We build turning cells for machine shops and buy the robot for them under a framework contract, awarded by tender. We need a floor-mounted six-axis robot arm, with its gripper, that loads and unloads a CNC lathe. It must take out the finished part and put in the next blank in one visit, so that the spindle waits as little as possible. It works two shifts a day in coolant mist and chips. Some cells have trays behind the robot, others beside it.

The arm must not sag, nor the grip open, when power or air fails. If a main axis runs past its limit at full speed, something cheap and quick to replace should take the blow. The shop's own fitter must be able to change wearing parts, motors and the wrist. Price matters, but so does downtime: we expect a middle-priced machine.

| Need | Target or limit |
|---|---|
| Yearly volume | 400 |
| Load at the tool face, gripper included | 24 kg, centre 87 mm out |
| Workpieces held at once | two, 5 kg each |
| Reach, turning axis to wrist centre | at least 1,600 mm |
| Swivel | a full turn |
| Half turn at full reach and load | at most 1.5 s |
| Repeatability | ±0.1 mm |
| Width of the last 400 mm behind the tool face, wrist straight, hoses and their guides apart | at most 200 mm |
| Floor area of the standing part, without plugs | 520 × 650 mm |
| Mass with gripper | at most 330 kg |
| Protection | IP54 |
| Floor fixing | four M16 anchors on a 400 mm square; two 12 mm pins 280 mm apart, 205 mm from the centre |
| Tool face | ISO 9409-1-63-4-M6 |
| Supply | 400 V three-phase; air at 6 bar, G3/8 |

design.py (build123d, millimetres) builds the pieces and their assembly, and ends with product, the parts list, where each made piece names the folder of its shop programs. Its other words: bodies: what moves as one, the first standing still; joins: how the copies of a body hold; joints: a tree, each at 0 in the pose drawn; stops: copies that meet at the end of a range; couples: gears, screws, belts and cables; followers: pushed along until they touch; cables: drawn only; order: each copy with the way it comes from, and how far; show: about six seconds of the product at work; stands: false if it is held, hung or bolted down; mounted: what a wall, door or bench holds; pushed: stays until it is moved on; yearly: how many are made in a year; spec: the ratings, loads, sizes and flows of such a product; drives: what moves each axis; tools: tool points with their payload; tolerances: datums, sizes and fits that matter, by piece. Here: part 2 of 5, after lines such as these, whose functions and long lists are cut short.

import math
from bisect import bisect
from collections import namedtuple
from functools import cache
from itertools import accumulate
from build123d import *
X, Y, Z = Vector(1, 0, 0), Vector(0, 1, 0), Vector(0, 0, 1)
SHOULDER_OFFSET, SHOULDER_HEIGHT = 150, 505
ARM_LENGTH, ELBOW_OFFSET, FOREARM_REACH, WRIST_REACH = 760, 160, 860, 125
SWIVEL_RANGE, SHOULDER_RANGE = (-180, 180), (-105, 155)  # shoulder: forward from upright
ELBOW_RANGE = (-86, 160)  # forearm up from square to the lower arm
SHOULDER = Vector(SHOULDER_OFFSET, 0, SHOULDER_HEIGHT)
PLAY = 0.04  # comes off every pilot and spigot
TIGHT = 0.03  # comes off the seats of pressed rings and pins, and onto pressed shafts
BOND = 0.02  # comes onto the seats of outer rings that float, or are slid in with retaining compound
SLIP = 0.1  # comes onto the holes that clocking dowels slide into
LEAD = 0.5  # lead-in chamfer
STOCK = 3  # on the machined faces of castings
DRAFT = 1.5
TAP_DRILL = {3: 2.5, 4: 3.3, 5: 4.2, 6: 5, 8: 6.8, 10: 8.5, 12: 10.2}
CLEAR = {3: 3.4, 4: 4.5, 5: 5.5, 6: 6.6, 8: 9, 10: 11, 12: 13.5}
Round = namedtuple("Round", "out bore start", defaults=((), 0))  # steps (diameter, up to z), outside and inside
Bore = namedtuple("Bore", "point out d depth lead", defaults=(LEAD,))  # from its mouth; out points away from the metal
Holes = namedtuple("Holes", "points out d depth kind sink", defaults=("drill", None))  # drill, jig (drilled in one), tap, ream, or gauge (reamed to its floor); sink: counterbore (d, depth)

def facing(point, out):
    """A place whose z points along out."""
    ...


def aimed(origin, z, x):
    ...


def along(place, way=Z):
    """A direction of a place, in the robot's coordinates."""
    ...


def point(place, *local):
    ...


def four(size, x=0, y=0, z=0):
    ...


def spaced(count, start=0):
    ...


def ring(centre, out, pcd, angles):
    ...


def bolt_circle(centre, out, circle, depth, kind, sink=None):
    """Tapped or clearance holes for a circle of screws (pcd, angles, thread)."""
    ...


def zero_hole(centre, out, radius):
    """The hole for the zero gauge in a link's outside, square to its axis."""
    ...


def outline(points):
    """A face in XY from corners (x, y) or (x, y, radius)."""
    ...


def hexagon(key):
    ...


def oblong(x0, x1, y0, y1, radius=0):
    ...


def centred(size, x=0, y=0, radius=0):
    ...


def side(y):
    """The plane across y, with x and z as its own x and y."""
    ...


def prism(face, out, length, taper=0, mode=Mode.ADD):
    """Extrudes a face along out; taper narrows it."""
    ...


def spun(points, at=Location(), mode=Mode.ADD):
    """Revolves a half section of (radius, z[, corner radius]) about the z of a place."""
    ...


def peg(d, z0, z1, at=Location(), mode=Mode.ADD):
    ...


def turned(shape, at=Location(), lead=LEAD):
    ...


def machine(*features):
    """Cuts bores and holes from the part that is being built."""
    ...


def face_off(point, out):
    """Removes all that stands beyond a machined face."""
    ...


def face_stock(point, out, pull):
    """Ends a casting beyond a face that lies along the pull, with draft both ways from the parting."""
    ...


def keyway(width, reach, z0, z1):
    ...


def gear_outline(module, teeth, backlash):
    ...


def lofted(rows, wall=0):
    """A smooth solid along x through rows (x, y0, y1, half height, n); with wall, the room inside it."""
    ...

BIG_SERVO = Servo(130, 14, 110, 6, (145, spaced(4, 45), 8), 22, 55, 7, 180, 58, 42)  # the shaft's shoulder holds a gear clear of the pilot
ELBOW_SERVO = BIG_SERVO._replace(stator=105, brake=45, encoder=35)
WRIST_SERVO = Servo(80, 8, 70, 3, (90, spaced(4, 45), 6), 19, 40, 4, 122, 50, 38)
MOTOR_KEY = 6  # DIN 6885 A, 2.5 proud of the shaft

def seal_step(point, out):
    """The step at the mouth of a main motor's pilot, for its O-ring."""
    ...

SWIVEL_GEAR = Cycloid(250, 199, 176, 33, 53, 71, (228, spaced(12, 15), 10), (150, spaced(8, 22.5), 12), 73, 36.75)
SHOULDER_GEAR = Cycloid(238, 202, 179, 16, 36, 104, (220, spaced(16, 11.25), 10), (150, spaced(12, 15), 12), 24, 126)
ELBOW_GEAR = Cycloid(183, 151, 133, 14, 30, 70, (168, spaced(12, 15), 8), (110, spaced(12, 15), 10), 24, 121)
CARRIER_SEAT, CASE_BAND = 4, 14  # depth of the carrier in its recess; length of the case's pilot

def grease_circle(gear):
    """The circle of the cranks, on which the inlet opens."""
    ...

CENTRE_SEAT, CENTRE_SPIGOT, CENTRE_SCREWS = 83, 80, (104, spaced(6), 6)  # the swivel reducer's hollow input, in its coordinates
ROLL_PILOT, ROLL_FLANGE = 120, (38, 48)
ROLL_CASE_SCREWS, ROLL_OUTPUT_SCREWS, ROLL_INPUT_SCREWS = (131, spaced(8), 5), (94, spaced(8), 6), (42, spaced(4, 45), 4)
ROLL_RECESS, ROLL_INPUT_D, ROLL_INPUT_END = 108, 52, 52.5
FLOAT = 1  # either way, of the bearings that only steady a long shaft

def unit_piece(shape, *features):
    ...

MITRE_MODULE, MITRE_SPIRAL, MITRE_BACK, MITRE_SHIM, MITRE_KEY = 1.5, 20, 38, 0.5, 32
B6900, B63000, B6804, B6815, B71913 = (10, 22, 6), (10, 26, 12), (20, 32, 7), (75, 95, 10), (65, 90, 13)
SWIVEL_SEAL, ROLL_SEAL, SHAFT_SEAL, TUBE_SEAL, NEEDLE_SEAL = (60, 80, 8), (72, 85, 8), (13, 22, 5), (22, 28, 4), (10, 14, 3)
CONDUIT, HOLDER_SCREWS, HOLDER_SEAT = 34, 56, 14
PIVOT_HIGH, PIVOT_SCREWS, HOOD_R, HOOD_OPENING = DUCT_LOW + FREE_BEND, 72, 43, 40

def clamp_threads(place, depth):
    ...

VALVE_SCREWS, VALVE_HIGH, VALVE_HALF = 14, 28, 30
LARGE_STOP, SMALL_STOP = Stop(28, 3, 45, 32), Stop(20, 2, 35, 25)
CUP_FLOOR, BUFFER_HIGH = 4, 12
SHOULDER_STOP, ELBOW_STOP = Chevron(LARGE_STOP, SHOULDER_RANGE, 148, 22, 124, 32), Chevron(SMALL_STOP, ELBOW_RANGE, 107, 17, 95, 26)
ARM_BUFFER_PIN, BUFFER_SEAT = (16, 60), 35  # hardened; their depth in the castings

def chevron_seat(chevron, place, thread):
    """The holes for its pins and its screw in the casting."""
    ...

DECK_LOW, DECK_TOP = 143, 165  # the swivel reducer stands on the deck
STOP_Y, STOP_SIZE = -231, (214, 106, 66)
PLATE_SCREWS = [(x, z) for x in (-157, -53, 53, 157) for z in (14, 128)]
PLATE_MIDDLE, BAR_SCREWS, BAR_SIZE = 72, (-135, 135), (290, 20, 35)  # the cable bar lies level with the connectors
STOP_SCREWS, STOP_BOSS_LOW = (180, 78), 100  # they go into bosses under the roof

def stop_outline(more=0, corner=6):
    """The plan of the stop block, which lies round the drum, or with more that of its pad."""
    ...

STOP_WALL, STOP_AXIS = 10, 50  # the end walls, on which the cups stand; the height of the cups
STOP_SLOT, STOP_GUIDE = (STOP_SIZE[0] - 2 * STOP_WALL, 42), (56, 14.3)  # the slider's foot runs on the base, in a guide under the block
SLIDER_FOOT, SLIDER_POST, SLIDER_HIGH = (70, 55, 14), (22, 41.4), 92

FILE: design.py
SLIDER_TRAVEL = (STOP_SLOT[0] - SLIDER_POST[0]) / 2 - LARGE_STOP.long - BUFFER_HIGH  # either way, to the buffers
STOP_WINDOW, STOP_WINDOWS = (14, 30), (28, 39)  # size; x either way, and z
STOP_HOLES = Holes(four(STOP_SCREWS, z=STOP_SIZE[2]), Z, CLEAR[12], 68, sink=(20, 21))
STOP_CUP_HOLES = [Holes([way * STOP_SIZE[0] / 2 + Z * STOP_AXIS], way, CLEAR[6], STOP_WALL + 1) for way in (-X, X)]


def stop_slot(corner=6.5):
    return centred(STOP_SLOT, radius=corner)


def stop_guide():
    return centred((STOP_SIZE[0] + 3 * STOP_WALL, STOP_GUIDE[0]))


def stop_windows():
    return [side(-STOP_SIZE[1] / 2) * centred(STOP_WINDOW, way * STOP_WINDOWS[0], STOP_WINDOWS[1], STOP_WINDOW[0] / 2) for way in (-1, 1)]


def make_stop_block():
    with BuildPart() as block:
        prism(stop_outline(), Z, STOP_SIZE[2])
        prism(stop_slot(), Z, STOP_SIZE[2], mode=Mode.SUBTRACT)
        prism(stop_guide(), Z, STOP_GUIDE[1], mode=Mode.SUBTRACT)
        for window in stop_windows():
            prism(window, Y, STOP_SIZE[1] / 2, mode=Mode.SUBTRACT)
        machine(STOP_HOLES, *STOP_CUP_HOLES)
    return block.part


def slider_outline():
    foot, post = SLIDER_FOOT[0] / 2, SLIDER_POST[0] / 2
    half = [(foot, 0, 1), (foot, SLIDER_FOOT[2], 1), (post, SLIDER_FOOT[2], 10.5), (post, SLIDER_HIGH, 3)]
    return side(-SLIDER_FOOT[1] / 2) * outline(half + [(-x, z, corner) for x, z, corner in half[::-1]])


def make_stop_slider():
    with BuildPart() as slider:
        prism(slider_outline(), Y, SLIDER_FOOT[1])
        for way in (Y, -Y):
            prism(side(way.Y * SLIDER_POST[1] / 2) * oblong(-SLIDER_FOOT[0], SLIDER_FOOT[0], SLIDER_FOOT[2], SLIDER_HIGH), way, SLIDER_FOOT[1] / 2, mode=Mode.SUBTRACT)
    return slider.part


# Connector plate, in its own flat: x as the base's, y up, z toward the outside
PLATE_THICK, PLATE_OUTLINE = 6, (-166, 166, 5, 136, 6)
POWER_INLET, SIGNAL_INLET, INLET_FLANGE = (0, 86), (68, 66), 5  # bulkhead housings of sizes 16 B and 10 B: x, length of the cut-out
INLETS = [POWER_INLET, SIGNAL_INLET]
USER_SOCKET, AIR_INLET, EARTH_STUD = (124, 96, 28, 1.5), (124, 48, 16.662, 1.337), (-36, 36)  # x, y, thread, pitch: M28 x 1.5 and G3/8
LID_MIDDLE, LID_WINDOW, LID_SIZE, LID_SCREWS, LID_THICK = -96, (80, 76), (102, 94), (91, 80), 2
BOARD_SIZE, BOARD_SCREWS, BOARD_THICK, STANDOFF = (74, 70), (65, 61), 1.6, 8
BOARD_RADIUS, BOARD_PLUG, CELL_ROWS = 2, (0, -26), (16, -4)


def inlet_screws(long):
    return 32, long + 17


INLET_THREADS = Holes([p for x, long in INLETS for p in four(inlet_screws(long), x, PLATE_MIDDLE, PLATE_THICK)], Z, 4, PLATE_THICK + 2, "tap")
LID_THREADS = Holes(four(LID_SCREWS, LID_MIDDLE, PLATE_MIDDLE, PLATE_THICK), Z, 4, PLATE_THICK + 2, "tap")
EARTH_THREAD = Holes([Vector(*EARTH_STUD, 0)], -Z, 5, PLATE_THICK + 2, "tap")
LOCK_WASHER, EARTH_LUG = (5.3, 10, 0.6), (5.3, 10, 1.6)  # the toothed washer lies on the metal, under the lug
PLATE_HOLES = Holes([Vector(x, y, PLATE_THICK) for x, y in PLATE_SCREWS], Z, CLEAR[5], PLATE_THICK + 1)
LID_HOLES = Holes(four(LID_SCREWS, z=LID_THICK), Z, CLEAR[4], 3)
LID_STANDOFF_HOLES = Holes(four(BOARD_SCREWS, z=LID_THICK), Z, 4.2, 3)
BOARD_HOLES = Holes(four(BOARD_SCREWS, z=BOARD_THICK), Z, 3.2, 2)

BOARD_PEG_HOLES = Holes([Vector(way * 23.25, y - way * 6, BOARD_THICK) for y in CELL_ROWS for way in (-1, 1)], Z, 2.65, 2)  # for the cell holders


def plate_blank():
    with BuildSketch() as blank:
        add(oblong(*PLATE_OUTLINE))
        add([centred((35, long), x, PLATE_MIDDLE, 2) for x, long in INLETS] + [centred(LID_WINDOW, LID_MIDDLE, PLATE_MIDDLE, 5)], mode=Mode.SUBTRACT)
        for x, y, d, _ in (USER_SOCKET, AIR_INLET):
            with Locations((x, y)):
                Circle(math.ceil(d + 0.3) / 2, mode=Mode.SUBTRACT)
    return blank.sketch.face()


def make_connector_plate():
    with BuildPart() as plate:
        prism(plate_blank(), Z, PLATE_THICK)
        machine(PLATE_HOLES, INLET_THREADS, LID_THREADS, EARTH_THREAD)
    return plate.part


def make_battery_lid():
    with BuildPart() as lid:
        prism(centred(LID_SIZE, radius=5), Z, LID_THICK)
        machine(LID_HOLES, LID_STANDOFF_HOLES)
    return lid.part


def make_battery_board():
    with BuildPart() as board:
        prism(centred(BOARD_SIZE, radius=BOARD_RADIUS), Z, BOARD_THICK)
        machine(BOARD_HOLES, BOARD_PEG_HOLES)
    return board.part


def make_inlet(long):
    """A rectangular bulkhead connector with its insert and locking lever pins."""
    with BuildPart() as inlet:
        prism(centred((43, long + 27), radius=4), Z, INLET_FLANGE)
        prism(centred((41, long + 6), radius=5), Z, 27)
        prism(centred((33, long - 8), radius=2), -Z, 18)
        prism(Pos(0, 0, 27) * centred((35, long), radius=3), -Z, 14, mode=Mode.SUBTRACT)
        prism(centred((26, long - 16), radius=2), Z, 24)
        for way in (-1, 1):
            peg(6, -25, 25, facing((0, way * (long / 2 - 11), 10), X))
        machine(Holes(four(inlet_screws(long), z=INLET_FLANGE), Z, CLEAR[4], INLET_FLANGE + 1))
    return inlet.part


@cache
def make_bulkhead(d, bore):
    """A round panel fitting, held by its own nut."""
    return unit_piece(Round([(d - 2, -PLATE_THICK - 8), (d, 0), (d + 8, 5), (d + 1, 22)], [(bore, 8), (d - 4, 22)], -18))


@cache
def make_panel_nut(d):
    with BuildPart() as nut:
        prism(hexagon(d + 7), Z, 5)
        peg(d, 0, 5, mode=Mode.SUBTRACT)
    return nut.part


def make_standoff():
    with BuildPart() as standoff:
        turned(Round([(4.2, STANDOFF)], [(3, STANDOFF)]), lead=0.1)
    return standoff.part


# The trunk's fourteen lines pass two rubber inserts, each line in a hole of its own diameter; they are threaded through before their contacts are crimped on. Diameter, across, up
TRUNK_LINES = {
    "swivel power": (11, -13.5, 8), "swivel encoder": (6, 4.5, 17.5), "shoulder power": (11, -14.5, -5), "shoulder encoder": (6, 0.5, -18), "elbow power": (9, -3.5, 0.5), "elbow encoder": (6, 11.5, 13),
    "roll power": (8, -4, -10), "roll encoder": (6, 5.5, -11.5), "bend power": (8, -2, 11), "bend encoder": (6, 13.5, -12), "flange power": (8, 7, -2.5), "flange encoder": (6, 6, 6.5),
    "user": (7, 16.5, 6), "air": (8, 17, -3.5)}
SQUEEZE = 1  # all round an insert: it closes each hole on its line


def trunk_insert(shape):
    """The lines run along its z."""
    with BuildPart() as insert:
        turned(shape)
        for d, across, up in TRUNK_LINES.values():
            peg(d, 0, shape.out[-1][1], Pos(across, -up), Mode.SUBTRACT)
    return insert.part


# Strain relief: a bar across the base and a clamp on it squeeze the first insert. Own z: 0 where the two meet
TRUNK_X, TRUNK_GROOVE = 4, 50
TRUNK_SLEEVE = Round([(TRUNK_GROOVE + 2 * SQUEEZE, BAR_SIZE[1])])
CLAMP_ENDS, CLAMP_SCREWS = ((TRUNK_X - half, TRUNK_X + half) for half in (42, 34))
CLAMP_HIGH = BAR_SIZE[2]
BAR_HOLES = Holes([Vector(x, -BAR_SIZE[1] / 2, -BAR_SIZE[2] / 2) for x in BAR_SCREWS], -Y, CLEAR[6], BAR_SIZE[1] + 1)
BAR_THREADS = Holes([X * x for x in CLAMP_SCREWS], Z, 5, 12, "tap")
CLAMP_HOLES = Holes([Vector(x, 0, CLAMP_HIGH) for x in CLAMP_SCREWS], Z, CLEAR[5], CLAMP_HIGH + 1)
BAR_GROOVE = Bore(Vector(TRUNK_X, -BAR_SIZE[1] / 2, 0), -Y, TRUNK_GROOVE, BAR_SIZE[1] + 0.5, 0)


def make_trunk_sleeve():
    return trunk_insert(TRUNK_SLEEVE)


def make_cable_bar():
    with BuildPart() as bar:
        prism(centred(BAR_SIZE), -Z, BAR_SIZE[2])
        machine(BAR_GROOVE, BAR_HOLES, BAR_THREADS)
    return bar.part


def make_cable_clamp():
    with BuildPart() as clamp:
        prism(oblong(*CLAMP_ENDS, -BAR_SIZE[1] / 2, BAR_SIZE[1] / 2), Z, CLAMP_HIGH)
        machine(BAR_GROOVE, CLAMP_HOLES)
    return clamp.part


# ================================================================ turret
TABLE_R, TABLE_LOW, TABLE_TOP = 186, 204, 294
CHEEK_NEAR, CHEEK_FAR, CHEEK_WALL = -92, 30, 13
CHEEK = [(-156, 262), (-140, 345, 18), (60, 520), (207, 505), (207, 335, 50), (176, 262)]
CHEEK_POCKET = [(-136, 280), (-126, 338, 10), (66, 505), (192, 490), (192, 338, 36), (167, 280)]  # open to the far side
WINDOW, WINDOW_D = (-30, 366), 76
SHOULDER_R = 126
SHOULDER_OUT = -133  # y of the shoulder reducer's output face
SHOULDER_SEAT, SHOULDER_MOTOR = SHOULDER_OUT + SHOULDER_GEAR.flange_to, 34
GEAR_MODULE, PINION_TEETH, CENTRE_TEETH, BACKLASH = 2, 26, 84, 0.08
SWIVEL_MOTOR = Vector(0, GEAR_MODULE * (PINION_TEETH + CENTRE_TEETH) / 2, 303)
SWIVEL_SEAT = DECK_TOP + SWIVEL_GEAR.flange_to
CENTRE_WIDE, CENTRE_BEARING = 18, DECK_TOP + 104
TURRET_PAD = [(-143, 20), (71, 20), (68, 178, 16), (-68, 178, 16), (-140, 128, 16)]
TURRET_CLAMP, TURRET_CLAMP_HIGH = Pos(-105, 100, SWIVEL_MOTOR.Z) * Rot(0, 0, 90), 70
TRUNK_HOLE, COLLAR_R, COLLAR_TOP, GROMMET_SEAT = 66, 43, SWIVEL_MOTOR.Z - 1, 12  # the second insert, pressed into the collar, shuts the cable tube and holds the trunk to the turret
TRUNK_GROMMET = Round([(TRUNK_HOLE + 2 * SQUEEZE, GROMMET_SEAT), (TRUNK_HOLE + 10, GROMMET_SEAT + 3)])
DOG_SIDE = [(170, 209), (236, 209, 4), (236, 238, 6), (170, 284)]  # it strikes the stop slider
DOG_HALF, DOG_ROOT = 14, (207, 190, 36)  # it widens from this radius to that, and to this half width
SLIDER_REST = DOG_HALF + SLIDER_POST[0] / 2  # off the middle, where the dog leaves the slider at the end of the swivel's range
SLIDER_RANGE = [SLIDER_REST - SLIDER_TRAVEL, SLIDER_REST + SLIDER_TRAVEL]
DOG_RIB, DOG_RIBS = (120, TABLE_R, SWIVEL_SEAT + 2, TABLE_TOP, 6), (20, 32)  # two ribs behind it join the skirt to the reducer's ring: outline, and y from, to
COVE, COVE_ENDS = 20, (-72, 120)  # the blend from the cheek's near face into the table
SHOULDER_STOP_AT = aimed(SHOULDER + Y * SHOULDER_SEAT, -Y, Z.rotate(Axis.Y, 180 + sum(SHOULDER_RANGE) / 2))
SHOULDER_STOP_PAD, STOP_BOSS = (100, 180, -60, 60, 22), 20  # under the stop bracket; half width of the bosses behind it
TURRET_BRACKET, BRACKET_BOSS = Vector(-106, SHOULDER_SEAT, 316), 24
BRACKET_SCREWS = 13  # either side of its middle

TURRET_RING = Bore(Z * (SWIVEL_SEAT - 5), -Z, SWIVEL_GEAR.flange + 18, 5, 0)
TURRET_PILOT = Bore(Z * SWIVEL_SEAT, -Z, SWIVEL_GEAR.pilot, CASE_BAND)
TURRET_BEARING_SEAT = Bore(Z * (CENTRE_BEARING + 1), -Z, B6815[1] + BOND, B6815[2] - 1)
TURRET_RELIEF = Bore(Z * (CENTRE_BEARING + B6815[2]), -Z, 89, 1, 0)
TURRET_SEAL_SEAT = Bore(Z * (CENTRE_BEARING + B6815[2] + 1), -Z, SWIVEL_SEAL[1], SWIVEL_SEAL[2])
TURRET_GROMMET_SEAT = Bore(Z * (TURRET_SEAL_SEAT.point.Z + SWIVEL_SEAL[2]), -Z, TRUNK_HOLE, GROMMET_SEAT + 4, 0)
TURRET_CEILING = Bore(Z * (CENTRE_BEARING - 4), -Z, 128, 5, 0)
TURRET_CASE_THREADS = bolt_circle(Z * SWIVEL_SEAT, -Z, SWIVEL_GEAR.case_screws, 18, "tap")
TURRET_MOTOR_PILOT = Bore(SWIVEL_MOTOR, Z, BIG_SERVO.pilot, BIG_SERVO.pilot_high + 1, 0)
TURRET_MOTOR_SEAL = seal_step(SWIVEL_MOTOR, Z)
TURRET_PINION_WAY = Bore(SWIVEL_MOTOR - Z * (BIG_SERVO.pilot_high + 1), Z, 70, 8, 0)
TURRET_MOTOR_THREADS = bolt_circle(SWIVEL_MOTOR, Z, BIG_SERVO.screws, 18, "tap")
TURRET_FIXTURE_HOLES = Holes([p for p in TURRET_MOTOR_THREADS.points if p.Y > SWIVEL_MOTOR.Y], Z, TAP_DRILL[8], 39)  # two go through, for the fixture
TURRET_CLAMP_THREADS = clamp_threads(TURRET_CLAMP, 10)
TURRET_PAD_CUT = (-165, 92, SHOULDER_MOTOR + STOCK + 0.5, 200, 10)
SHOULDER_PILOT = Bore(SHOULDER + Y * SHOULDER_SEAT, -Y, SHOULDER_GEAR.pilot, CASE_BAND)
SHOULDER_CASE_THREADS = bolt_circle(SHOULDER + Y * SHOULDER_SEAT, -Y, SHOULDER_GEAR.case_screws, 23, "tap")
SHOULDER_FACE = Bore(SHOULDER + Y * (SHOULDER_SEAT - 4), -Y, 372, 4, 0)
TURRET_BRACKET_FACE = Bore(TURRET_BRACKET - Y * 4, -Y, 60, 4, 0)
SHOULDER_STOP_HOLES, SHOULDER_STOP_THREAD = chevron_seat(SHOULDER_STOP, SHOULDER_STOP_AT, 21)
TURRET_BRACKET_THREADS = Holes([TURRET_BRACKET + Z * way * BRACKET_SCREWS for way in (-1, 1)], -Y, 6, 12, "tap")
SHOULDER_MOTOR_FACE = Bore(SHOULDER + Y * (SHOULDER_MOTOR + 4), Y, 216, 4, 0)
SHOULDER_MOTOR_PILOT = Bore(SHOULDER + Y * SHOULDER_MOTOR, Y, BIG_SERVO.pilot, 24, 0)
SHOULDER_MOTOR_SEAL = seal_step(SHOULDER_MOTOR_PILOT.point, Y)
SHOULDER_MOTOR_THREADS = bolt_circle(SHOULDER + Y * SHOULDER_MOTOR, Y, BIG_SERVO.screws, 18, "tap")
TURRET_PLUGS = [Holes([Vector(77, 46, TABLE_TOP - 3)], Z, 8, 22, "tap"), Holes([SHOULDER - Y * 14 + Z * SHOULDER_R], Z, 8, 38, "tap")]  # the old grease of swivel and shoulder comes out on the motors' side
TURRET_ZEROS = [zero_hole(Z * (TABLE_LOW + 10), Y, TABLE_R), zero_hole(SHOULDER + Y * (SHOULDER_SEAT + 9), X, SHOULDER_R - 2)]


def drafted(face, near, far, radius=0):
    """A body drawn both ways along y from the parting at y = 0, with rounded rims."""
    with BuildPart() as body:
        prism(Plane.XZ * face, -Y, -near, DRAFT)
        prism(Plane.XZ * face, Y, far, DRAFT)
        if radius:
            fillet(body.edges().group_by(Axis.Y)[0] + body.edges().group_by(Axis.Y)[-1], radius)
    return body.part


@cache
def turret_table():
    flare, root, wide = DOG_ROOT
    flank = [(DOG_SIDE[0][0], wide - 1, 0), (root, wide - 1, 0), (flare, DOG_HALF, 6), (DOG_SIDE[1][0] + 1, DOG_HALF, 0)]
    with BuildPart() as dog:
        add(drafted(outline(DOG_SIDE), -wide, wide))
        prism(outline(flank + [(x, -y, corner) for x, y, corner in flank[::-1]]), Z, TABLE_TOP, mode=Mode.INTERSECT)
    with BuildPart() as table:
        spun([(0, TABLE_LOW), (TABLE_R, TABLE_LOW), (TABLE_R, TABLE_TOP - 12, 22), (COLLAR_R + 2, TABLE_TOP, 3), (COLLAR_R, COLLAR_TOP, 2), (0, SWIVEL_MOTOR.Z)])
        prism(Pos(0, 0, 262) * outline(TURRET_PAD), Z, 50)
        prism(Plane.YZ.offset(-200) * outline([(19, SWIVEL_MOTOR.Z + 5), (200, SWIVEL_MOTOR.Z + 1.5), (200, 330), (19, 330)]), X, 400, mode=Mode.SUBTRACT)
        add(dog.part)
    return table.part


@cache
def turret_drum():
    near, far = SHOULDER_SEAT - STOCK, SHOULDER_MOTOR + STOCK
    with BuildPart() as drum:
        spun([(0, near), (SHOULDER_R - 2.5, near), (SHOULDER_R, 0), (SHOULDER_R - 0.3, 10, 12), (98, far), (0, far)], facing(SHOULDER, Y))
        spun([(0, near), (BRACKET_BOSS, near), (BRACKET_BOSS + 0.8, CHEEK_NEAR + CHEEK_WALL + 4), (0, CHEEK_NEAR + CHEEK_WALL + 4)], facing(TURRET_BRACKET - Y * SHOULDER_SEAT, Y))
        prism(Pos(0, CHEEK_NEAR + 1 - SHOULDER_SEAT, 0) * SHOULDER_STOP_AT * oblong(*SHOULDER_STOP_PAD), -Y, CHEEK_NEAR + 1 - near, DRAFT)
        for p in SHOULDER_STOP_HOLES.points:
            out = p - SHOULDER_STOP_AT.position
            prism(aimed(SHOULDER + Y * (CHEEK_NEAR + 2), Y, out) * oblong(90, out.length + STOP_BOSS, -STOP_BOSS, STOP_BOSS, STOP_BOSS - 1), Y, BUFFER_SEAT + 4)
    return drum.part


@cache
def turret_cheek():
    (start, end), face, low = COVE_ENDS, CHEEK_NEAR + 0.2, TABLE_TOP - 14
    with BuildPart() as cove:
        prism(Plane.YZ.offset(start) * outline([(face + 2, low), (face + 2, TABLE_TOP + COVE), (face, TABLE_TOP + COVE), (face - 1, TABLE_TOP - 4, COVE), (face - 2 * COVE, low + 2), (face - 2 * COVE, low)]), X, end - start)
        prism(outline([(start, face + 2), (start + 2 * COVE, face - 2 * COVE), (end - 2 * COVE, face - 2 * COVE), (end, face + 2)]), Z, SHOULDER_HEIGHT, mode=Mode.INTERSECT)
    with BuildPart() as cheek:
        add([drafted(outline(CHEEK), CHEEK_NEAR, CHEEK_FAR, 5), cove.part])
    return cheek.part


@cache
def turret_rooms():
    """The cores under the table and in the shoulder drum."""
    with BuildPart() as under:
        spun([(0, TABLE_LOW - 1), (TABLE_R - 10, TABLE_LOW - 1), (TABLE_R - 10, 270, 12), (130, 272, 8), (130, SWIVEL_SEAT - STOCK), (0, SWIVEL_SEAT - STOCK)])
        spun([(0, 232), (58, 232, 8), (60, 300), (0, 300)], Pos(0, SWIVEL_MOTOR.Y + 10, 0), Mode.SUBTRACT)
        for way in (Y, -Y):
            prism(side(way.Y * DOG_RIBS[0]) * oblong(*DOG_RIB), way, DOG_RIBS[1] - DOG_RIBS[0], mode=Mode.SUBTRACT)
        spun([(0, TABLE_LOW), (96.5, TABLE_LOW), (96.5, 273, 6), (64, 273, 2), (60, CENTRE_BEARING - 2), (TRUNK_HOLE / 2 - STOCK, CENTRE_BEARING - 2),
              (TRUNK_HOLE / 2 - STOCK, COLLAR_TOP), (COLLAR_R - 3, COLLAR_TOP), (COLLAR_R - 3, TABLE_TOP + 20), (0, TABLE_TOP + 20)])
        spun([(0, 245), (40, 245, 5), (40, 290, 5), (0, 290)], Pos(0, SWIVEL_MOTOR.Y, 0))
    with BuildPart() as drum:
        spun([(0, SHOULDER_SEAT - 10), (98, SHOULDER_SEAT - 10), (98, -6, 12), (72, 8, 12), (51, 14), (51, SHOULDER_MOTOR + 10), (0, SHOULDER_MOTOR + 10)], facing(SHOULDER, Y))
    return under.part, drum.part


@cache
def turret_pocket():
    """The hollow of the cheek and its window."""
    with BuildPart() as pocket:
        prism(side(CHEEK_NEAR + CHEEK_WALL) * outline(CHEEK_POCKET), Y, CHEEK_FAR + 1 - CHEEK_NEAR - CHEEK_WALL)
        peg(WINDOW_D, CHEEK_NEAR - 5, 0, facing((WINDOW[0], 0, WINDOW[1]), Y))
    return pocket.part


def make_turret():
    with BuildPart() as turret:
        add(turret_cheek())
        add(turret_pocket(), mode=Mode.SUBTRACT)
        add([turret_table(), turret_drum()])
        add(list(turret_rooms()), mode=Mode.SUBTRACT)
        prism(Pos(0, 0, SWIVEL_MOTOR.Z) * oblong(*TURRET_PAD_CUT), Z, 8, mode=Mode.SUBTRACT)
        machine(TURRET_RING, TURRET_PILOT, TURRET_CEILING, TURRET_BEARING_SEAT, TURRET_RELIEF, TURRET_SEAL_SEAT, TURRET_GROMMET_SEAT, TURRET_CASE_THREADS)
        machine(TURRET_MOTOR_PILOT, TURRET_MOTOR_SEAL, TURRET_PINION_WAY, TURRET_MOTOR_THREADS, TURRET_FIXTURE_HOLES, TURRET_CLAMP_THREADS)
        machine(SHOULDER_FACE, TURRET_BRACKET_FACE, SHOULDER_PILOT, SHOULDER_CASE_THREADS, SHOULDER_STOP_HOLES, SHOULDER_STOP_THREAD, TURRET_BRACKET_THREADS)
        machine(SHOULDER_MOTOR_FACE, SHOULDER_MOTOR_PILOT, SHOULDER_MOTOR_SEAL, SHOULDER_MOTOR_THREADS, *TURRET_PLUGS, *TURRET_ZEROS)
    return turret.part


def make_trunk_grommet():
    return trunk_insert(TRUNK_GROMMET)


# Swivel gears. The centre gear stands on z = 0, the pinion is in its motor's coordinates
CENTRE_WEB = 11
CENTRE_GEAR = Round([(GEAR_MODULE * (CENTRE_TEETH + 2), CENTRE_WIDE)], [(CENTRE_SPIGOT, CENTRE_WEB), (140, CENTRE_WIDE)])
CENTRE_HOLES = bolt_circle(Z * CENTRE_WEB, Z, CENTRE_SCREWS, 13, "drill")
PINION_TEETH_FROM, PINION_END = 36, 56
PINION = Round([(42, PINION_TEETH_FROM), (GEAR_MODULE * (PINION_TEETH + 2), PINION_END)], [(BIG_SERVO.shaft, PINION_END)], BIG_SERVO.shoulder)
PINION_KEYWAY = BIG_SERVO.shaft / 2 + 2.8
PINION_SET_SCREW = Holes([Vector(0, 21, 18)], Y, 6, 13, "tap")


def cut_teeth(teeth, z0, z1):
    with BuildSketch(Plane.XY.offset(z0), mode=Mode.PRIVATE) as gaps:
        Circle(GEAR_MODULE * (teeth + 4) / 2)
        add(gear_outline(GEAR_MODULE, teeth, BACKLASH), mode=Mode.SUBTRACT)
    extrude(gaps.sketch, amount=z1 - z0, dir=Z, mode=Mode.SUBTRACT)


def make_centre_gear():
    with BuildPart() as gear:
        turned(CENTRE_GEAR)
        machine(CENTRE_HOLES)
        cut_teeth(CENTRE_TEETH, 0, CENTRE_WIDE)
    return gear.part


def make_swivel_pinion():
    with BuildPart() as pinion:
        turned(PINION)
        cut_teeth(PINION_TEETH, PINION_TEETH_FROM, PINION_END)
        keyway(MOTOR_KEY, PINION_KEYWAY, PINION.start, PINION_END)
        machine(PINION_SET_SCREW)
    return pinion.part


# The bracket of the first conduit holder: a tab on the cheek and a leaf that is bent back round its tail. Own z: out from the cheek.
BRACKET_THICK, BRACKET_RADIUS, BRACKET_ANGLE = 6, 6, 22
BRACKET_TAB, BRACKET_LEAF, BRACKET_WIDE = (-36, 14), 38, 76
BRACKET_HOLDER = 20  # along the leaf
BRACKET_HOLES = Holes([Vector(0, way * BRACKET_SCREWS, BRACKET_THICK) for way in (-1, 1)], Z, CLEAR[6], BRACKET_THICK + 1)
BRACKET_LEAF_AT = Pos(BRACKET_TAB[0], 0, -BRACKET_RADIUS) * Rot(0, -BRACKET_ANGLE, 0) * Pos(0, 0, BRACKET_RADIUS)
BRACKET_FOOT = BRACKET_LEAF_AT * Pos(-BRACKET_HOLDER, 0, BRACKET_THICK)
BRACKET_THREADS = Holes([(BRACKET_FOOT * Pos(0, way * HOLDER_SCREWS / 2, 0)).position for way in (-1, 1)], Plane(BRACKET_FOOT).z_dir, 6, BRACKET_THICK + 2, "tap")
BRACKET_TAB_WIDE = 44


def bracket_tab():
    tab = BRACKET_TAB_WIDE / 2
    return outline([(BRACKET_TAB[0], -tab), (BRACKET_TAB[1], -tab, 6), (BRACKET_TAB[1], tab, 6), (BRACKET_TAB[0], tab)])


def bracket_leaf():
    half, tab = BRACKET_WIDE / 2, BRACKET_TAB_WIDE / 2
    return outline([(0, -tab), (0, tab), (-10, tab, 2), (-10, half, 5), (-BRACKET_LEAF, half, 5), (-BRACKET_LEAF, -half, 5), (-10, -half, 5), (-10, -tab, 2)])


def make_conduit_bracket():
    tab = BRACKET_TAB_WIDE / 2
    with BuildPart() as bracket:
        prism(bracket_tab(), Z, BRACKET_THICK)
        revolve(Plane.YZ.offset(BRACKET_TAB[0]) * oblong(-tab, tab, 0, BRACKET_THICK), Axis((BRACKET_TAB[0], 0, -BRACKET_RADIUS), -Y), BRACKET_ANGLE)
        prism(BRACKET_LEAF_AT * bracket_leaf(), BRACKET_THREADS.out, BRACKET_THICK)
        machine(BRACKET_HOLES, BRACKET_THREADS)
    return bracket.part


# ================================================================ lower arm (x from the shoulder to the elbow; y as the robot's)
ARM_ROWS = [  # x, outer y, inner y, half height, fullness
    (-127, -168, -134, 18, 4), (-116, -172, -134, 54, 4), (-90, -182, -134, 91, 4), (-50, -204, -134, 118, 4), (0, -232, -134, 128, 4), (60, -258, -135, 125, 3.6),
    (130, -272, -141, 119, 3.2), (280, -270, -160, 103, 2.9), (450, -252, -153, 86, 2.9), (580, -228, -137, 78, 3.1), (670, -210, -125, 82, 3.4), (740, -198, -124, 90, 3.6)]
ARM_ROOM_ROWS = [(70, -256, -150, 84, 3.2), *ARM_ROWS[6:-1], (715, -204, -134, 62, 3.2)]
ARM_WALL = 10
ELBOW_OUT = -120  # y of the elbow reducer's output face
SHOULDER_HUB, ELBOW_HUB = SHOULDER_OUT + CARRIER_SEAT, ELBOW_OUT + CARRIER_SEAT
SCOOP_R, SCOOP_FLOOR = 106, -156
DISH_R, DISH_FLOOR, HUB_R, HUB_RIM = 84, -140, 106, -204
ELBOW_END = X * ARM_LENGTH
SCOOP_HOLDER, DISH_HOLDER = (Vector(17, SCOOP_FLOOR, -13), -18), (ELBOW_END + Y * DISH_FLOOR, 20)  # foot, turn toward the front
HEAD_TURN = 15  # of the swivel holder's head, further
# The lugs that strike the buffers: x, half length, half width, y from and to; and the y of the pad behind each, inside the arm
ARM_LUGS = [(SHOULDER_STOP.radius, 22, SHOULDER_STOP.lug, -152, SHOULDER_SEAT - 3, -165), (ARM_LENGTH - ELBOW_STOP.radius - 2, 14, ELBOW_STOP.lug, -137, ELBOW_OUT + 27, -146)]


def holder_place(foot, turn):
    return facing(foot, -Y) * Rot(0, 0, -turn)


def holder_threads(place, apart=HOLDER_SCREWS):
    return Holes([point(place, 0, way * apart / 2, 0) for way in (-1, 1)], along(place), 6, 13, "tap")


ARM_HUB_FACES = [Bore(Y * (SHOULDER_HUB + 6), Y, 250, 6, 0), Bore(ELBOW_END + Y * (ELBOW_HUB + 6), Y, 188, 6, 0)]
ARM_SEATS = [Bore(Y * SHOULDER_HUB, Y, SHOULDER_GEAR.carrier, CARRIER_SEAT), Bore(ELBOW_END + Y * ELBOW_HUB, Y, ELBOW_GEAR.carrier, CARRIER_SEAT)]
ARM_FLOORS = [Bore(Y * (SCOOP_FLOOR - 5), -Y, 176, 5, 0), Bore(ELBOW_END + Y * (DISH_FLOOR - 5), -Y, 134, 5, 0)]
ARM_SHOULDER_HOLES = bolt_circle(Y * SHOULDER_OUT, Y, SHOULDER_GEAR.output_screws, 27, "drill")
ARM_ELBOW_HOLES = bolt_circle(ELBOW_END + Y * ELBOW_OUT, Y, ELBOW_GEAR.output_screws, 24, "drill")
ARM_HOLDER_THREADS = [holder_threads(holder_place(*SCOOP_HOLDER)), holder_threads(holder_place(*DISH_HOLDER), PIVOT_SCREWS)]
# Grease goes in at the reducers' output faces: the shoulder's through the floor of the scoop, the elbow's from the end of the arm and under the swivel holder
ARM_PLUGS = [Holes([Vector(0, SCOOP_FLOOR, grease_circle(SHOULDER_GEAR) / 2)], -Y, 8, SHOULDER_OUT - SCOOP_FLOOR + 3, "tap"), Holes([ELBOW_END + Vector(HUB_R, (ELBOW_OUT + DISH_FLOOR) / 2, 0)], X, 8, 14, "tap")]
ARM_GREASE_WAYS = [Holes(ARM_PLUGS[1].points, X, TAP_DRILL[8], HUB_R - grease_circle(ELBOW_GEAR) / 2, "jig"), Holes([ELBOW_END + Vector(grease_circle(ELBOW_GEAR) / 2, ELBOW_OUT, 0)], Y, 6, 10, "jig")]
ARM_ZEROS = [zero_hole(-Y * 183, -Z, 128.5), zero_hole(ELBOW_END - Y * 130, Z, HUB_R)]


@cache
def arm_outside():
    with BuildPart() as shoulder:
        spun([(0, -150), (112, -150), (114, -140), (106, SHOULDER_HUB + 6), (0, SHOULDER_HUB + 6)], facing((0, 0, 0), Y))
        face_stock(Y * (SHOULDER_HUB + 5), Y, Z)
    with BuildPart() as elbow:
        spun([(0, HUB_RIM - 4), (DISH_R, HUB_RIM - 2), (HUB_R, HUB_RIM + 2, 12), (HUB_R, ELBOW_HUB - 6, 3), (93, ELBOW_HUB - 2), (88, ELBOW_HUB + 6), (0, ELBOW_HUB + 6)], facing(ELBOW_END, Y))
        face_stock(Y * (ELBOW_HUB + 5), Y, Z)
    with BuildPart() as arm:
        add([lofted(ARM_ROWS), shoulder.part, elbow.part])
        for x, long, half, root, top, _ in ARM_LUGS:
            for way in (Z, -Z):
                prism(oblong(x - long, x + long, root, top, 4), way, half, 3)
    return arm.part


@cache
def arm_mouths():
    """The scoop at the shoulder and the dish at the elbow; they run out as the core's prints."""
    with BuildPart() as mouths:
        spun([(0, SCOOP_FLOOR - STOCK), (SCOOP_R - 3, SCOOP_FLOOR - STOCK, 10), (SCOOP_R, -300), (0, -304)], facing((0, 0, 0), Y))
        spun([(0, DISH_FLOOR - STOCK), (DISH_R - 6, DISH_FLOOR - STOCK, 8), (DISH_R + 3, -245), (0, -249)], facing(ELBOW_END, Y))
    return mouths.part


@cache
def arm_room():
    """The core: scoop, hollow and dish in one."""
    with BuildPart() as room:
        add(lofted(ARM_ROOM_ROWS, ARM_WALL))
        for x, long, half, *_, pad in ARM_LUGS:
            prism(side(pad) * centred((7 * long, 4 * half), x, radius=long), Y, 30, mode=Mode.SUBTRACT)
        add(arm_mouths())
    return room.part


def make_lower_arm():
    with BuildPart() as arm:
        add(arm_outside())
        add(arm_room(), mode=Mode.SUBTRACT)
        machine(*ARM_HUB_FACES, *ARM_SEATS, *ARM_FLOORS, ARM_SHOULDER_HOLES, ARM_ELBOW_HOLES, *ARM_HOLDER_THREADS, *ARM_GREASE_WAYS, *ARM_PLUGS, *ARM_ZEROS)
    return arm.part


# ================================================================ elbow housing (origin on the elbow axis, x along the forearm)
ELBOW_R, ELBOW_SEAT, ELBOW_MOTOR = 118, ELBOW_OUT + ELBOW_GEAR.flange_to, 5
CASE_REAR, CASE_FLOOR, CASE_FRONT, FRAME_THICK = 120, 132, 190, 18
CASE_NEAR, CASE_TOP = -92, 126
CASE_OUTLINE = [(CASE_NEAR, -90, 22), (66, -90, 30), (142, -54, 22), (142, 42, 22), (92, CASE_TOP, 22), (CASE_NEAR, CASE_TOP, 16)]  # y, z from the roll axis
NEAR_WALL = 18  # carries the forearm's moment past the hatch into the neck
CASE_ROOM = [(CASE_NEAR + NEAR_WALL, -80, 14), (64, -80, 22), (132, -48, 14), (132, 39, 14), (86, 114, 14), (CASE_NEAR + NEAR_WALL, 114, 8)]
CASE_SCREWS = [(-77, -75), (66, -75), (128, -44), (128, 36), (80, 112), (0, 113), (-78, 112), (-79, 58)]
NECK = [(40, -104), (150, -24, 60), (186, 80), (130, 150), (130, 176), (124, 200), (70, 88)]
NECK_POCKET = [(60, -72), (140, -14, 45), (166, 58, 6), (90, 58)]  # open to the far side
ROLL_AXIS = Z * ELBOW_OFFSET

BELT_CENTRES, BELT_TAKE_UP = {"Roll": 92, "Bend": 92.5, "Flange": 92.5}, 1  # each motor slides so far either way to tension its belt
MOTOR_BEARINGS = {"Roll": 120, "Bend": 60, "Flange": -3}  # degrees from +y toward +z, round the roll axis
WRIST_MOTORS = {name: Vector(CASE_REAR, BELT_CENTRES[name] * math.cos(math.radians(a)), BELT_CENTRES[name] * math.sin(math.radians(a))) for name, a in MOTOR_BEARINGS.items()}
ELBOW_STOP_TURN = 90 - sum(ELBOW_RANGE) / 2
ELBOW_STOP_AT = aimed(Y * ELBOW_SEAT, -Y, X.rotate(Axis.Y, -ELBOW_STOP_TURN))
ELBOW_STOP_PAD = (70, 136, -50, 50, 20)  # a boss from face to face, outside the grease room, holds the stop bracket's pins
HATCH, HATCH_WINDOW = Vector(155.5, CASE_NEAR, ELBOW_OFFSET + 8), (41, 68)  # the belts are hung on, tried and changed through a hatch on either side
WINDOW_CORNERS, WINDOW_DEPTHS = (HATCH_WINDOW[0] / 2, 8), (NEAR_WALL + 1, 12)  # near, far: the window in the loaded wall has round ends
FAR_HATCH_SLANT = 30
HATCHES = [facing(HATCH, -Y), Pos(ROLL_AXIS) * Rot(FAR_HATCH_SLANT, 0, 0) * facing((HATCH.X, 142, 12), Y)]
HATCH_SIZE, HATCH_SCREWS, HATCH_THICK = (67, 82), (55, 56), 2
HATCH_HOLES = Holes(four(HATCH_SCREWS, z=HATCH_THICK), Z, CLEAR[4], HATCH_THICK + 1)
CASE_HOLDER = holder_place(Vector(152, CASE_NEAR, 248), -55)
CASE_DECK = Vector(153, 0, ELBOW_OFFSET + CASE_TOP - 1)
CASE_CLAMP, CASE_CLAMP_HIGH = Pos(CASE_DECK - X * 15), 24
CASE_VALVE = CASE_DECK + Y * 58

ELBOW_PILOT = Bore(Y * ELBOW_SEAT, -Y, ELBOW_GEAR.pilot, CASE_BAND)
ELBOW_FACE = Bore(Y * (ELBOW_SEAT - 5), -Y, 310, 5, 0)
ELBOW_CASE_THREADS = bolt_circle(Y * ELBOW_SEAT, -Y, ELBOW_GEAR.case_screws, 20, "tap")
ELBOW_STOP_HOLES, ELBOW_STOP_THREAD = chevron_seat(ELBOW_STOP, ELBOW_STOP_AT, 23)
ELBOW_KNOCK_OUTS = Holes([p + Y * (ELBOW_MOTOR - ELBOW_SEAT) for p in ELBOW_STOP_HOLES.points], Y, TAP_DRILL[8], ELBOW_MOTOR - ELBOW_SEAT - BUFFER_SEAT)  # to drive a bent buffer pin out
CASE_HATCH_THREADS = [Holes([(place * Pos(p)).position for p in four(HATCH_SCREWS)], Plane(place).z_dir, 4, 13, "tap") for place in HATCHES]
CASE_HOLDER_THREADS = holder_threads(CASE_HOLDER)
ELBOW_MOTOR_FACE = Bore(Y * (ELBOW_MOTOR + 4), Y, 196, 4, 0)
ELBOW_MOTOR_PILOT = Bore(Y * ELBOW_MOTOR, Y, ELBOW_SERVO.pilot, 27, 0)
ELBOW_MOTOR_SEAL = seal_step(ELBOW_MOTOR_PILOT.point, Y)
ELBOW_MOTOR_THREADS = bolt_circle(Y * ELBOW_MOTOR, Y, ELBOW_SERVO.screws, 18, "tap")
CASE_MOTOR_FACES = [Bore(ROLL_AXIS + p - X * 7, -X, 114, 7, 0) for p in WRIST_MOTORS.values()]
MOTOR_SLOT = (WRIST_SERVO.pilot + 0.2 + 2 * BELT_TAKE_UP, WRIST_SERVO.pilot + 0.2, 4)
CASE_PULLEY_WAYS = [Bore(ROLL_AXIS + p + X * 4, -X, 54, 9, 0) for p in WRIST_MOTORS.values()]
CASE_MOTOR_THREADS = {name: bolt_circle(ROLL_AXIS + p, -X, (*WRIST_SERVO.screws[:2], 5), 14, "tap") for name, p in WRIST_MOTORS.items()}
CASE_FRAME_THREADS = Holes([ROLL_AXIS + Vector(CASE_FRONT, y, z) for y, z in CASE_SCREWS], X, 8, 18, "tap")
CASE_PLUGS = Holes([ROLL_AXIS + Vector(CASE_REAR - 5, y, z) for y, z in ((24, -58), (18, 8), (110, 58))], -X, 8, 21, "tap")  # hold the casting on the mill, and are plugged
CASE_DOWELS = [(-85, -40), (136, -4)]
CASE_DOWEL_HOLES = Holes([ROLL_AXIS + Vector(CASE_FRONT, y, z) for y, z in CASE_DOWELS], X, 6 - TIGHT, 10, "ream")
CASE_CLAMP_THREADS = clamp_threads(CASE_CLAMP, 13)
CASE_VALVE_THREADS = Holes([CASE_VALVE + X * way * VALVE_SCREWS for way in (-1, 1)], Z, 4, 13, "tap")
ELBOW_PLUG = Holes([-X * ELBOW_R - Y * 36], -X, 8, 18, "tap")  # the old grease comes out on the motor's side
ELBOW_ZERO = zero_hole(Y * (ELBOW_SEAT + 10), -X, ELBOW_R - 1.5)


def motor_slot(name):
    """The seat of a wrist motor's pilot, drawn out along its belt."""
    return Pos(ROLL_AXIS + WRIST_MOTORS[name]) * Rot(MOTOR_BEARINGS[name], 0, 0) * Plane.YZ.location * centred(MOTOR_SLOT, radius=MOTOR_SLOT[1] / 2)


def hatch_window(k):
    return HATCHES[k] * centred(HATCH_WINDOW, radius=WINDOW_CORNERS[k])


@cache
def elbow_outside():
    near, far = ELBOW_SEAT - STOCK, ELBOW_MOTOR + STOCK
    with BuildPart() as case:
        prism(Plane.YZ.offset(CASE_REAR - 6) * Pos(0, ELBOW_OFFSET) * outline([(y - STOCK * (y == CASE_NEAR), z + STOCK * (z == CASE_TOP), r) for y, z, r in CASE_OUTLINE]), X, 90)
        prism(outline([(CASE_REAR - 5, 0), (CASE_REAR - 2.5, -100), (CASE_FRONT + 2.5, -100), (CASE_FRONT + 5, 0), (CASE_FRONT + 1.5, 150), (CASE_REAR - 1.5, 150)]), Z, 400, mode=Mode.INTERSECT)
        add(drafted(oblong(0, 300, ELBOW_OFFSET - 89.5, ELBOW_OFFSET + CASE_TOP + STOCK - 0.1), -120, 160), mode=Mode.INTERSECT)
    with BuildPart() as housing:
        add([case.part, drafted(outline(NECK), ELBOW_SEAT + 1, ELBOW_MOTOR - 1, 2)])
        spun([(0, near), (ELBOW_R - 2, near), (ELBOW_R, 0), (ELBOW_R - 0.1, ELBOW_MOTOR - 2), (94, ELBOW_MOTOR - 1), (92, far), (0, far)], facing((0, 0, 0), Y))
        add(drafted(Rot(0, 0, ELBOW_STOP_TURN) * oblong(*ELBOW_STOP_PAD), near, ELBOW_MOTOR - 1))
    return housing.part


@cache
def elbow_rooms():
    """The cores of the belt case, the reducer's room and the neck's pocket."""
    with BuildPart() as case:
        prism(Plane.YZ.offset(CASE_FLOOR) * Pos(0, ELBOW_OFFSET) * outline(CASE_ROOM), X, 70)
        peg(84, CASE_FLOOR - 6, CASE_FLOOR, facing(ROLL_AXIS, X))  # lets a belt pass the end of the shafts
        for (y, z), r in [(p, 11) for p in CASE_SCREWS] + [(p, 7) for p in CASE_DOWELS]:
            peg(2 * r, CASE_FRONT - 30, CASE_FRONT + 20, facing(ROLL_AXIS + Vector(0, y, z), X), Mode.SUBTRACT)
    with BuildPart() as drum:
        spun([(0, ELBOW_SEAT - 10), (72.5, ELBOW_SEAT - 10), (72.5, ELBOW_SEAT + 30, 4), (104, ELBOW_SEAT + 30, 8), (104, -12, 8), (84, -12, 3), (82, -21, 3), (51, -21, 3), (51, ELBOW_MOTOR + 10), (0, ELBOW_MOTOR + 10)], facing((0, 0, 0), Y))
        spun([(0, 0), (14, 0), (14, 42, 8), (0, 42)], facing(ELBOW_STOP_THREAD.points[0], Y), Mode.SUBTRACT)
    with BuildPart() as neck:
        prism(side(ELBOW_SEAT + 26) * outline(NECK_POCKET), Y, 80)
        peg(2 * ELBOW_R + 1, -100, 50, facing((0, 0, 0), Y), Mode.SUBTRACT)
    return case.part, drum.part, neck.part


def make_elbow_housing():
    with BuildPart() as housing:
        add(elbow_outside())
        add(list(elbow_rooms()), mode=Mode.SUBTRACT)
        face_off(X * CASE_FRONT, X)
        face_off(CASE_DECK, Z)
        for k, place in enumerate(HATCHES):
            face_off(place.position, Plane(place).z_dir)
            prism(hatch_window(k), -Plane(place).z_dir, WINDOW_DEPTHS[k], mode=Mode.SUBTRACT)
        machine(ELBOW_FACE, ELBOW_PILOT, ELBOW_CASE_THREADS, ELBOW_STOP_HOLES, ELBOW_STOP_THREAD, ELBOW_KNOCK_OUTS, CASE_HOLDER_THREADS, *CASE_HATCH_THREADS)
        machine(ELBOW_MOTOR_FACE, ELBOW_MOTOR_PILOT, ELBOW_MOTOR_SEAL, ELBOW_MOTOR_THREADS)
        machine(*CASE_MOTOR_FACES, *CASE_PULLEY_WAYS, *CASE_MOTOR_THREADS.values())
        for name in WRIST_MOTORS:
            prism(motor_slot(name), X, MOTOR_SLOT[2], mode=Mode.SUBTRACT)
        machine(CASE_FRAME_THREADS, CASE_PLUGS, CASE_DOWEL_HOLES, CASE_CLAMP_THREADS, CASE_VALVE_THREADS, ELBOW_PLUG, ELBOW_ZERO)
    return housing.part


def make_belt_hatch():
    with BuildPart() as hatch:
        prism(centred(HATCH_SIZE, radius=6), Z, HATCH_THICK)
        machine(HATCH_HOLES)
    return hatch.part


# The frame that closes the belt case and carries the roll reducer and the forearm. Own x, y: the case's y, z; own z: forward.
FOREARM_SCREWS = (158, spaced(8, 22.5), 8)
FRAME_BORE = Bore(Vector(), -Z, ROLL_PILOT, FRAME_THICK + 1)
FRAME_HOLES = Holes([Vector(y, z, FRAME_THICK) for y, z in CASE_SCREWS], Z, CLEAR[8], 20, sink=(15, 4))
FRAME_DOWEL_HOLE = Holes([Vector(*CASE_DOWELS[1])], -Z, 6, 9, "ream")
FRAME_SLOT = (8, FRAME_DOWEL_HOLE.d + PLAY)  # the other dowel only clocks the frame: its slot points at the hole, and takes up the scatter of their distance
FRAME_FOREARM_HOLES = bolt_circle((0, 0, 0), -Z, FOREARM_SCREWS, 20, "drill", (14, 8.5))
FRAME_CASE_THREADS = bolt_circle((0, 0, 0), -Z, ROLL_CASE_SCREWS, 12, "tap")
FRAME_EDGE = 3


def frame_slot():
    (y0, z0), (y1, z1) = CASE_DOWELS
    return Pos(y0, z0) * Rot(0, 0, math.degrees(math.atan2(z1 - z0, y1 - y0))) * centred(FRAME_SLOT, radius=FRAME_SLOT[1] / 2)


def make_wrist_drive_frame():
    with BuildPart() as frame:
        prism(outline(CASE_OUTLINE), Z, FRAME_THICK)
        fillet(frame.edges().group_by(Axis.Z)[-1], FRAME_EDGE)
        machine(FRAME_BORE, FRAME_HOLES, FRAME_DOWEL_HOLE, FRAME_FOREARM_HOLES, FRAME_CASE_THREADS)
        prism(frame_slot(), Z, FRAME_DOWEL_HOLE.depth, mode=Mode.SUBTRACT)
    return frame.part


# ================================================================ forearm (own z: forward from the frame)
FOREARM_START = CASE_FRONT + FRAME_THICK
ROLL_OUT = CASE_FRONT + ROLL_FLANGE[0]  # x of the roll reducer's output face
NOSE_REAR, NOSE_FRONT, NOSE_D = -203, -163, 116  # from the wrist centre
FOREARM_LONG = FOREARM_REACH + NOSE_REAR - FOREARM_START
FOREARM_FLANGE, FOREARM_SPIGOT, FOREARM_SPIGOT_D = 12, 3, B71913[1] - 0.1
NOSE_SCREWS = (103, spaced(8, 22.5), 5)
FOREARM_PILOT = Bore(Vector(), -Z, ROLL_PILOT, 24)
FOREARM_THREADS = bolt_circle((0, 0, 0), -Z, FOREARM_SCREWS, 18, "tap")
FOREARM_MOUTH = Bore(Z * (FOREARM_LONG + FOREARM_SPIGOT), Z, 82, 3, 0)
FOREARM_HOLES = bolt_circle(Z * FOREARM_LONG, Z, NOSE_SCREWS, FOREARM_FLANGE + 2, "drill")
FOREARM_BACK_FACE = (46.5, 6)  # the screw heads' seat: inner radius, width of the cutter
FOREARM_CLIP_THREAD = Holes([Vector(0, -53, 122)], -Y, 4, 12, "tap", (14, 2))


@cache
def forearm_outside():
    end, flange = FOREARM_LONG + FOREARM_SPIGOT, FOREARM_LONG - FOREARM_FLANGE
    with BuildPart() as forearm:
        spun([(0, -6), (88, -6), (88, 27, 10), (58, 72, 8), (58, 84, 3), (53, 87, 3), (44, flange - 4, 3), (NOSE_D / 2, flange - 1.5), (NOSE_D / 2, end + 6), (0, end + 6)])
        face_stock(-Z * 5, -Z, X)
        face_stock(Z * (end + 4), Z, X)
    return forearm.part


@cache
def forearm_room():
    with BuildPart() as room:
        spun([(0, -63), (57, -60), (57, 42, 10), (45, 76, 20), (38, FOREARM_LONG - 30), (38, FOREARM_LONG + 60), (0, FOREARM_LONG + 62)])
    return room.part


def make_forearm():
    end, flange, spigot = FOREARM_LONG + FOREARM_SPIGOT, FOREARM_LONG - FOREARM_FLANGE, FOREARM_SPIGOT_D / 2
    with BuildPart() as forearm:
        add(forearm_outside())
        add(forearm_room(), mode=Mode.SUBTRACT)
        face_off((0, 0, 0), -Z)
        face_off(Z * end, Z)
        spun([(spigot, FOREARM_LONG), (70, FOREARM_LONG), (70, end), (spigot - LEAD, end), (spigot, end - LEAD)], mode=Mode.SUBTRACT)
        spun([(FOREARM_BACK_FACE[0], flange), (70, flange), (70, flange - FOREARM_BACK_FACE[1]), (FOREARM_BACK_FACE[0], flange - FOREARM_BACK_FACE[1])], mode=Mode.SUBTRACT)
        machine(FOREARM_PILOT, FOREARM_THREADS, FOREARM_MOUTH, FOREARM_HOLES, FOREARM_CLIP_THREAD)
    return forearm.part


# Roll drive: reducer, flange, tube, drive ring and hub are piloted and bolted into one shaft. The reducer's bearing locates it, and the pair in the nose floats.
# Own z: forward from each piece's rear face
HUB_FRONT, HUB_FLANGE_D, HUB_FLANGE, HUB_JOURNAL = -150, 106, 12, NOSE_REAR + FOREARM_SPIGOT  # from the wrist centre
ROLL_SHIM = (B71913[0] + 0.1, 72, FLOAT)  # peeled until the drive ring clamps the inner rings as it meets the hub
RING_THICK, TUBE_BORE, TUBE_PILOT, HUB_PILOT = 16, 50, 51, 30
DOWEL, DOWEL_HOLE = (6, 20), 12
TUBE_DOWELS, HUB_DOWELS, FORK_DOWEL = (60, spaced(2, 15)), (45, spaced(2)), (94, [90])  # each of the tube's and the hub's takes a screw's place in its circle
TUBE_SCREWS, RING_SCREWS = ((pcd, [a for a in spaced(12, taken[0]) if a not in taken], size) for (pcd, taken), size in ((TUBE_DOWELS, 5), (HUB_DOWELS, 6)))
FORK_SCREWS = (FORK_DOWEL[0], (-20, 0, 20, 160, 180, 200), 6)


def from_rear(circle):
    """The same circle of holes, on a face that looks the other way."""
    return circle[0], [-a for a in circle[1]], *circle[2:]


def dowel_holes(centre, out, circle, fit, depth=DOWEL_HOLE):
    return Holes(ring(centre, out, *circle), out, DOWEL[0] + fit, depth, "ream")


ROLL_FLANGE_AT, ROLL_FLANGE_THICK = ROLL_OUT - 2, 12
ROLL_TUBE_AT = ROLL_FLANGE_AT + ROLL_FLANGE_THICK
ROLL_TUBE_LONG = FOREARM_REACH + HUB_JOURNAL - RING_THICK - ROLL_TUBE_AT
ROLL_FLANGE_SHAPE = Round([(ROLL_RECESS - PLAY, ROLL_FLANGE_THICK), (TUBE_PILOT - PLAY, ROLL_FLANGE_THICK + 4)], [(36, ROLL_FLANGE_THICK + 4)])
ROLL_FLANGE_HOLES = bolt_circle((0, 0, 0), -Z, ROLL_OUTPUT_SCREWS, 14, "drill")
ROLL_FLANGE_TUBE_HOLES = bolt_circle((0, 0, 0), -Z, from_rear(TUBE_SCREWS), 13, "drill", (10, 5.5))
ROLL_FLANGE_DOWELS = dowel_holes((0, 0, 0), -Z, from_rear(TUBE_DOWELS), SLIP, ROLL_FLANGE_THICK + 2)
ROLL_TUBE = Round([(70, ROLL_TUBE_LONG)], [(TUBE_PILOT, 6), (TUBE_BORE, ROLL_TUBE_LONG - 6), (TUBE_PILOT, ROLL_TUBE_LONG)])
ROLL_TUBE_THREADS = [bolt_circle(Z * ROLL_TUBE_LONG, Z, TUBE_SCREWS, 16, "tap"), bolt_circle((0, 0, 0), -Z, from_rear(TUBE_SCREWS), 16, "tap")]
ROLL_TUBE_DOWELS = [dowel_holes(Z * ROLL_TUBE_LONG, Z, TUBE_DOWELS, -TIGHT), dowel_holes((0, 0, 0), -Z, from_rear(TUBE_DOWELS), -TIGHT)]
DRIVE_RING = Round([(TUBE_PILOT - PLAY, 0), (ROLL_SHIM[1], RING_THICK), (HUB_PILOT - PLAY, RING_THICK + 3)], [(25, RING_THICK + 3)], -4)
DRIVE_RING_HOLES = bolt_circle(Z * RING_THICK, Z, TUBE_SCREWS, RING_THICK + 1, "drill", (9.5, 5.5))
DRIVE_RING_THREADS = bolt_circle(Z * RING_THICK, Z, RING_SCREWS, 11, "tap")
DRIVE_RING_DOWELS = [dowel_holes(Z * RING_THICK, Z, TUBE_DOWELS, SLIP, RING_THICK + 1), dowel_holes(Z * RING_THICK, Z, HUB_DOWELS, SLIP)]
HUB_LONG = HUB_FRONT - HUB_JOURNAL
BEND_APEX, FLANGE_APEX = -125, -100  # where the two mitre pairs at the fork's root meet the roll axis
HUB_FLOOR = BEND_APEX - MITRE_BACK - HUB_JOURNAL
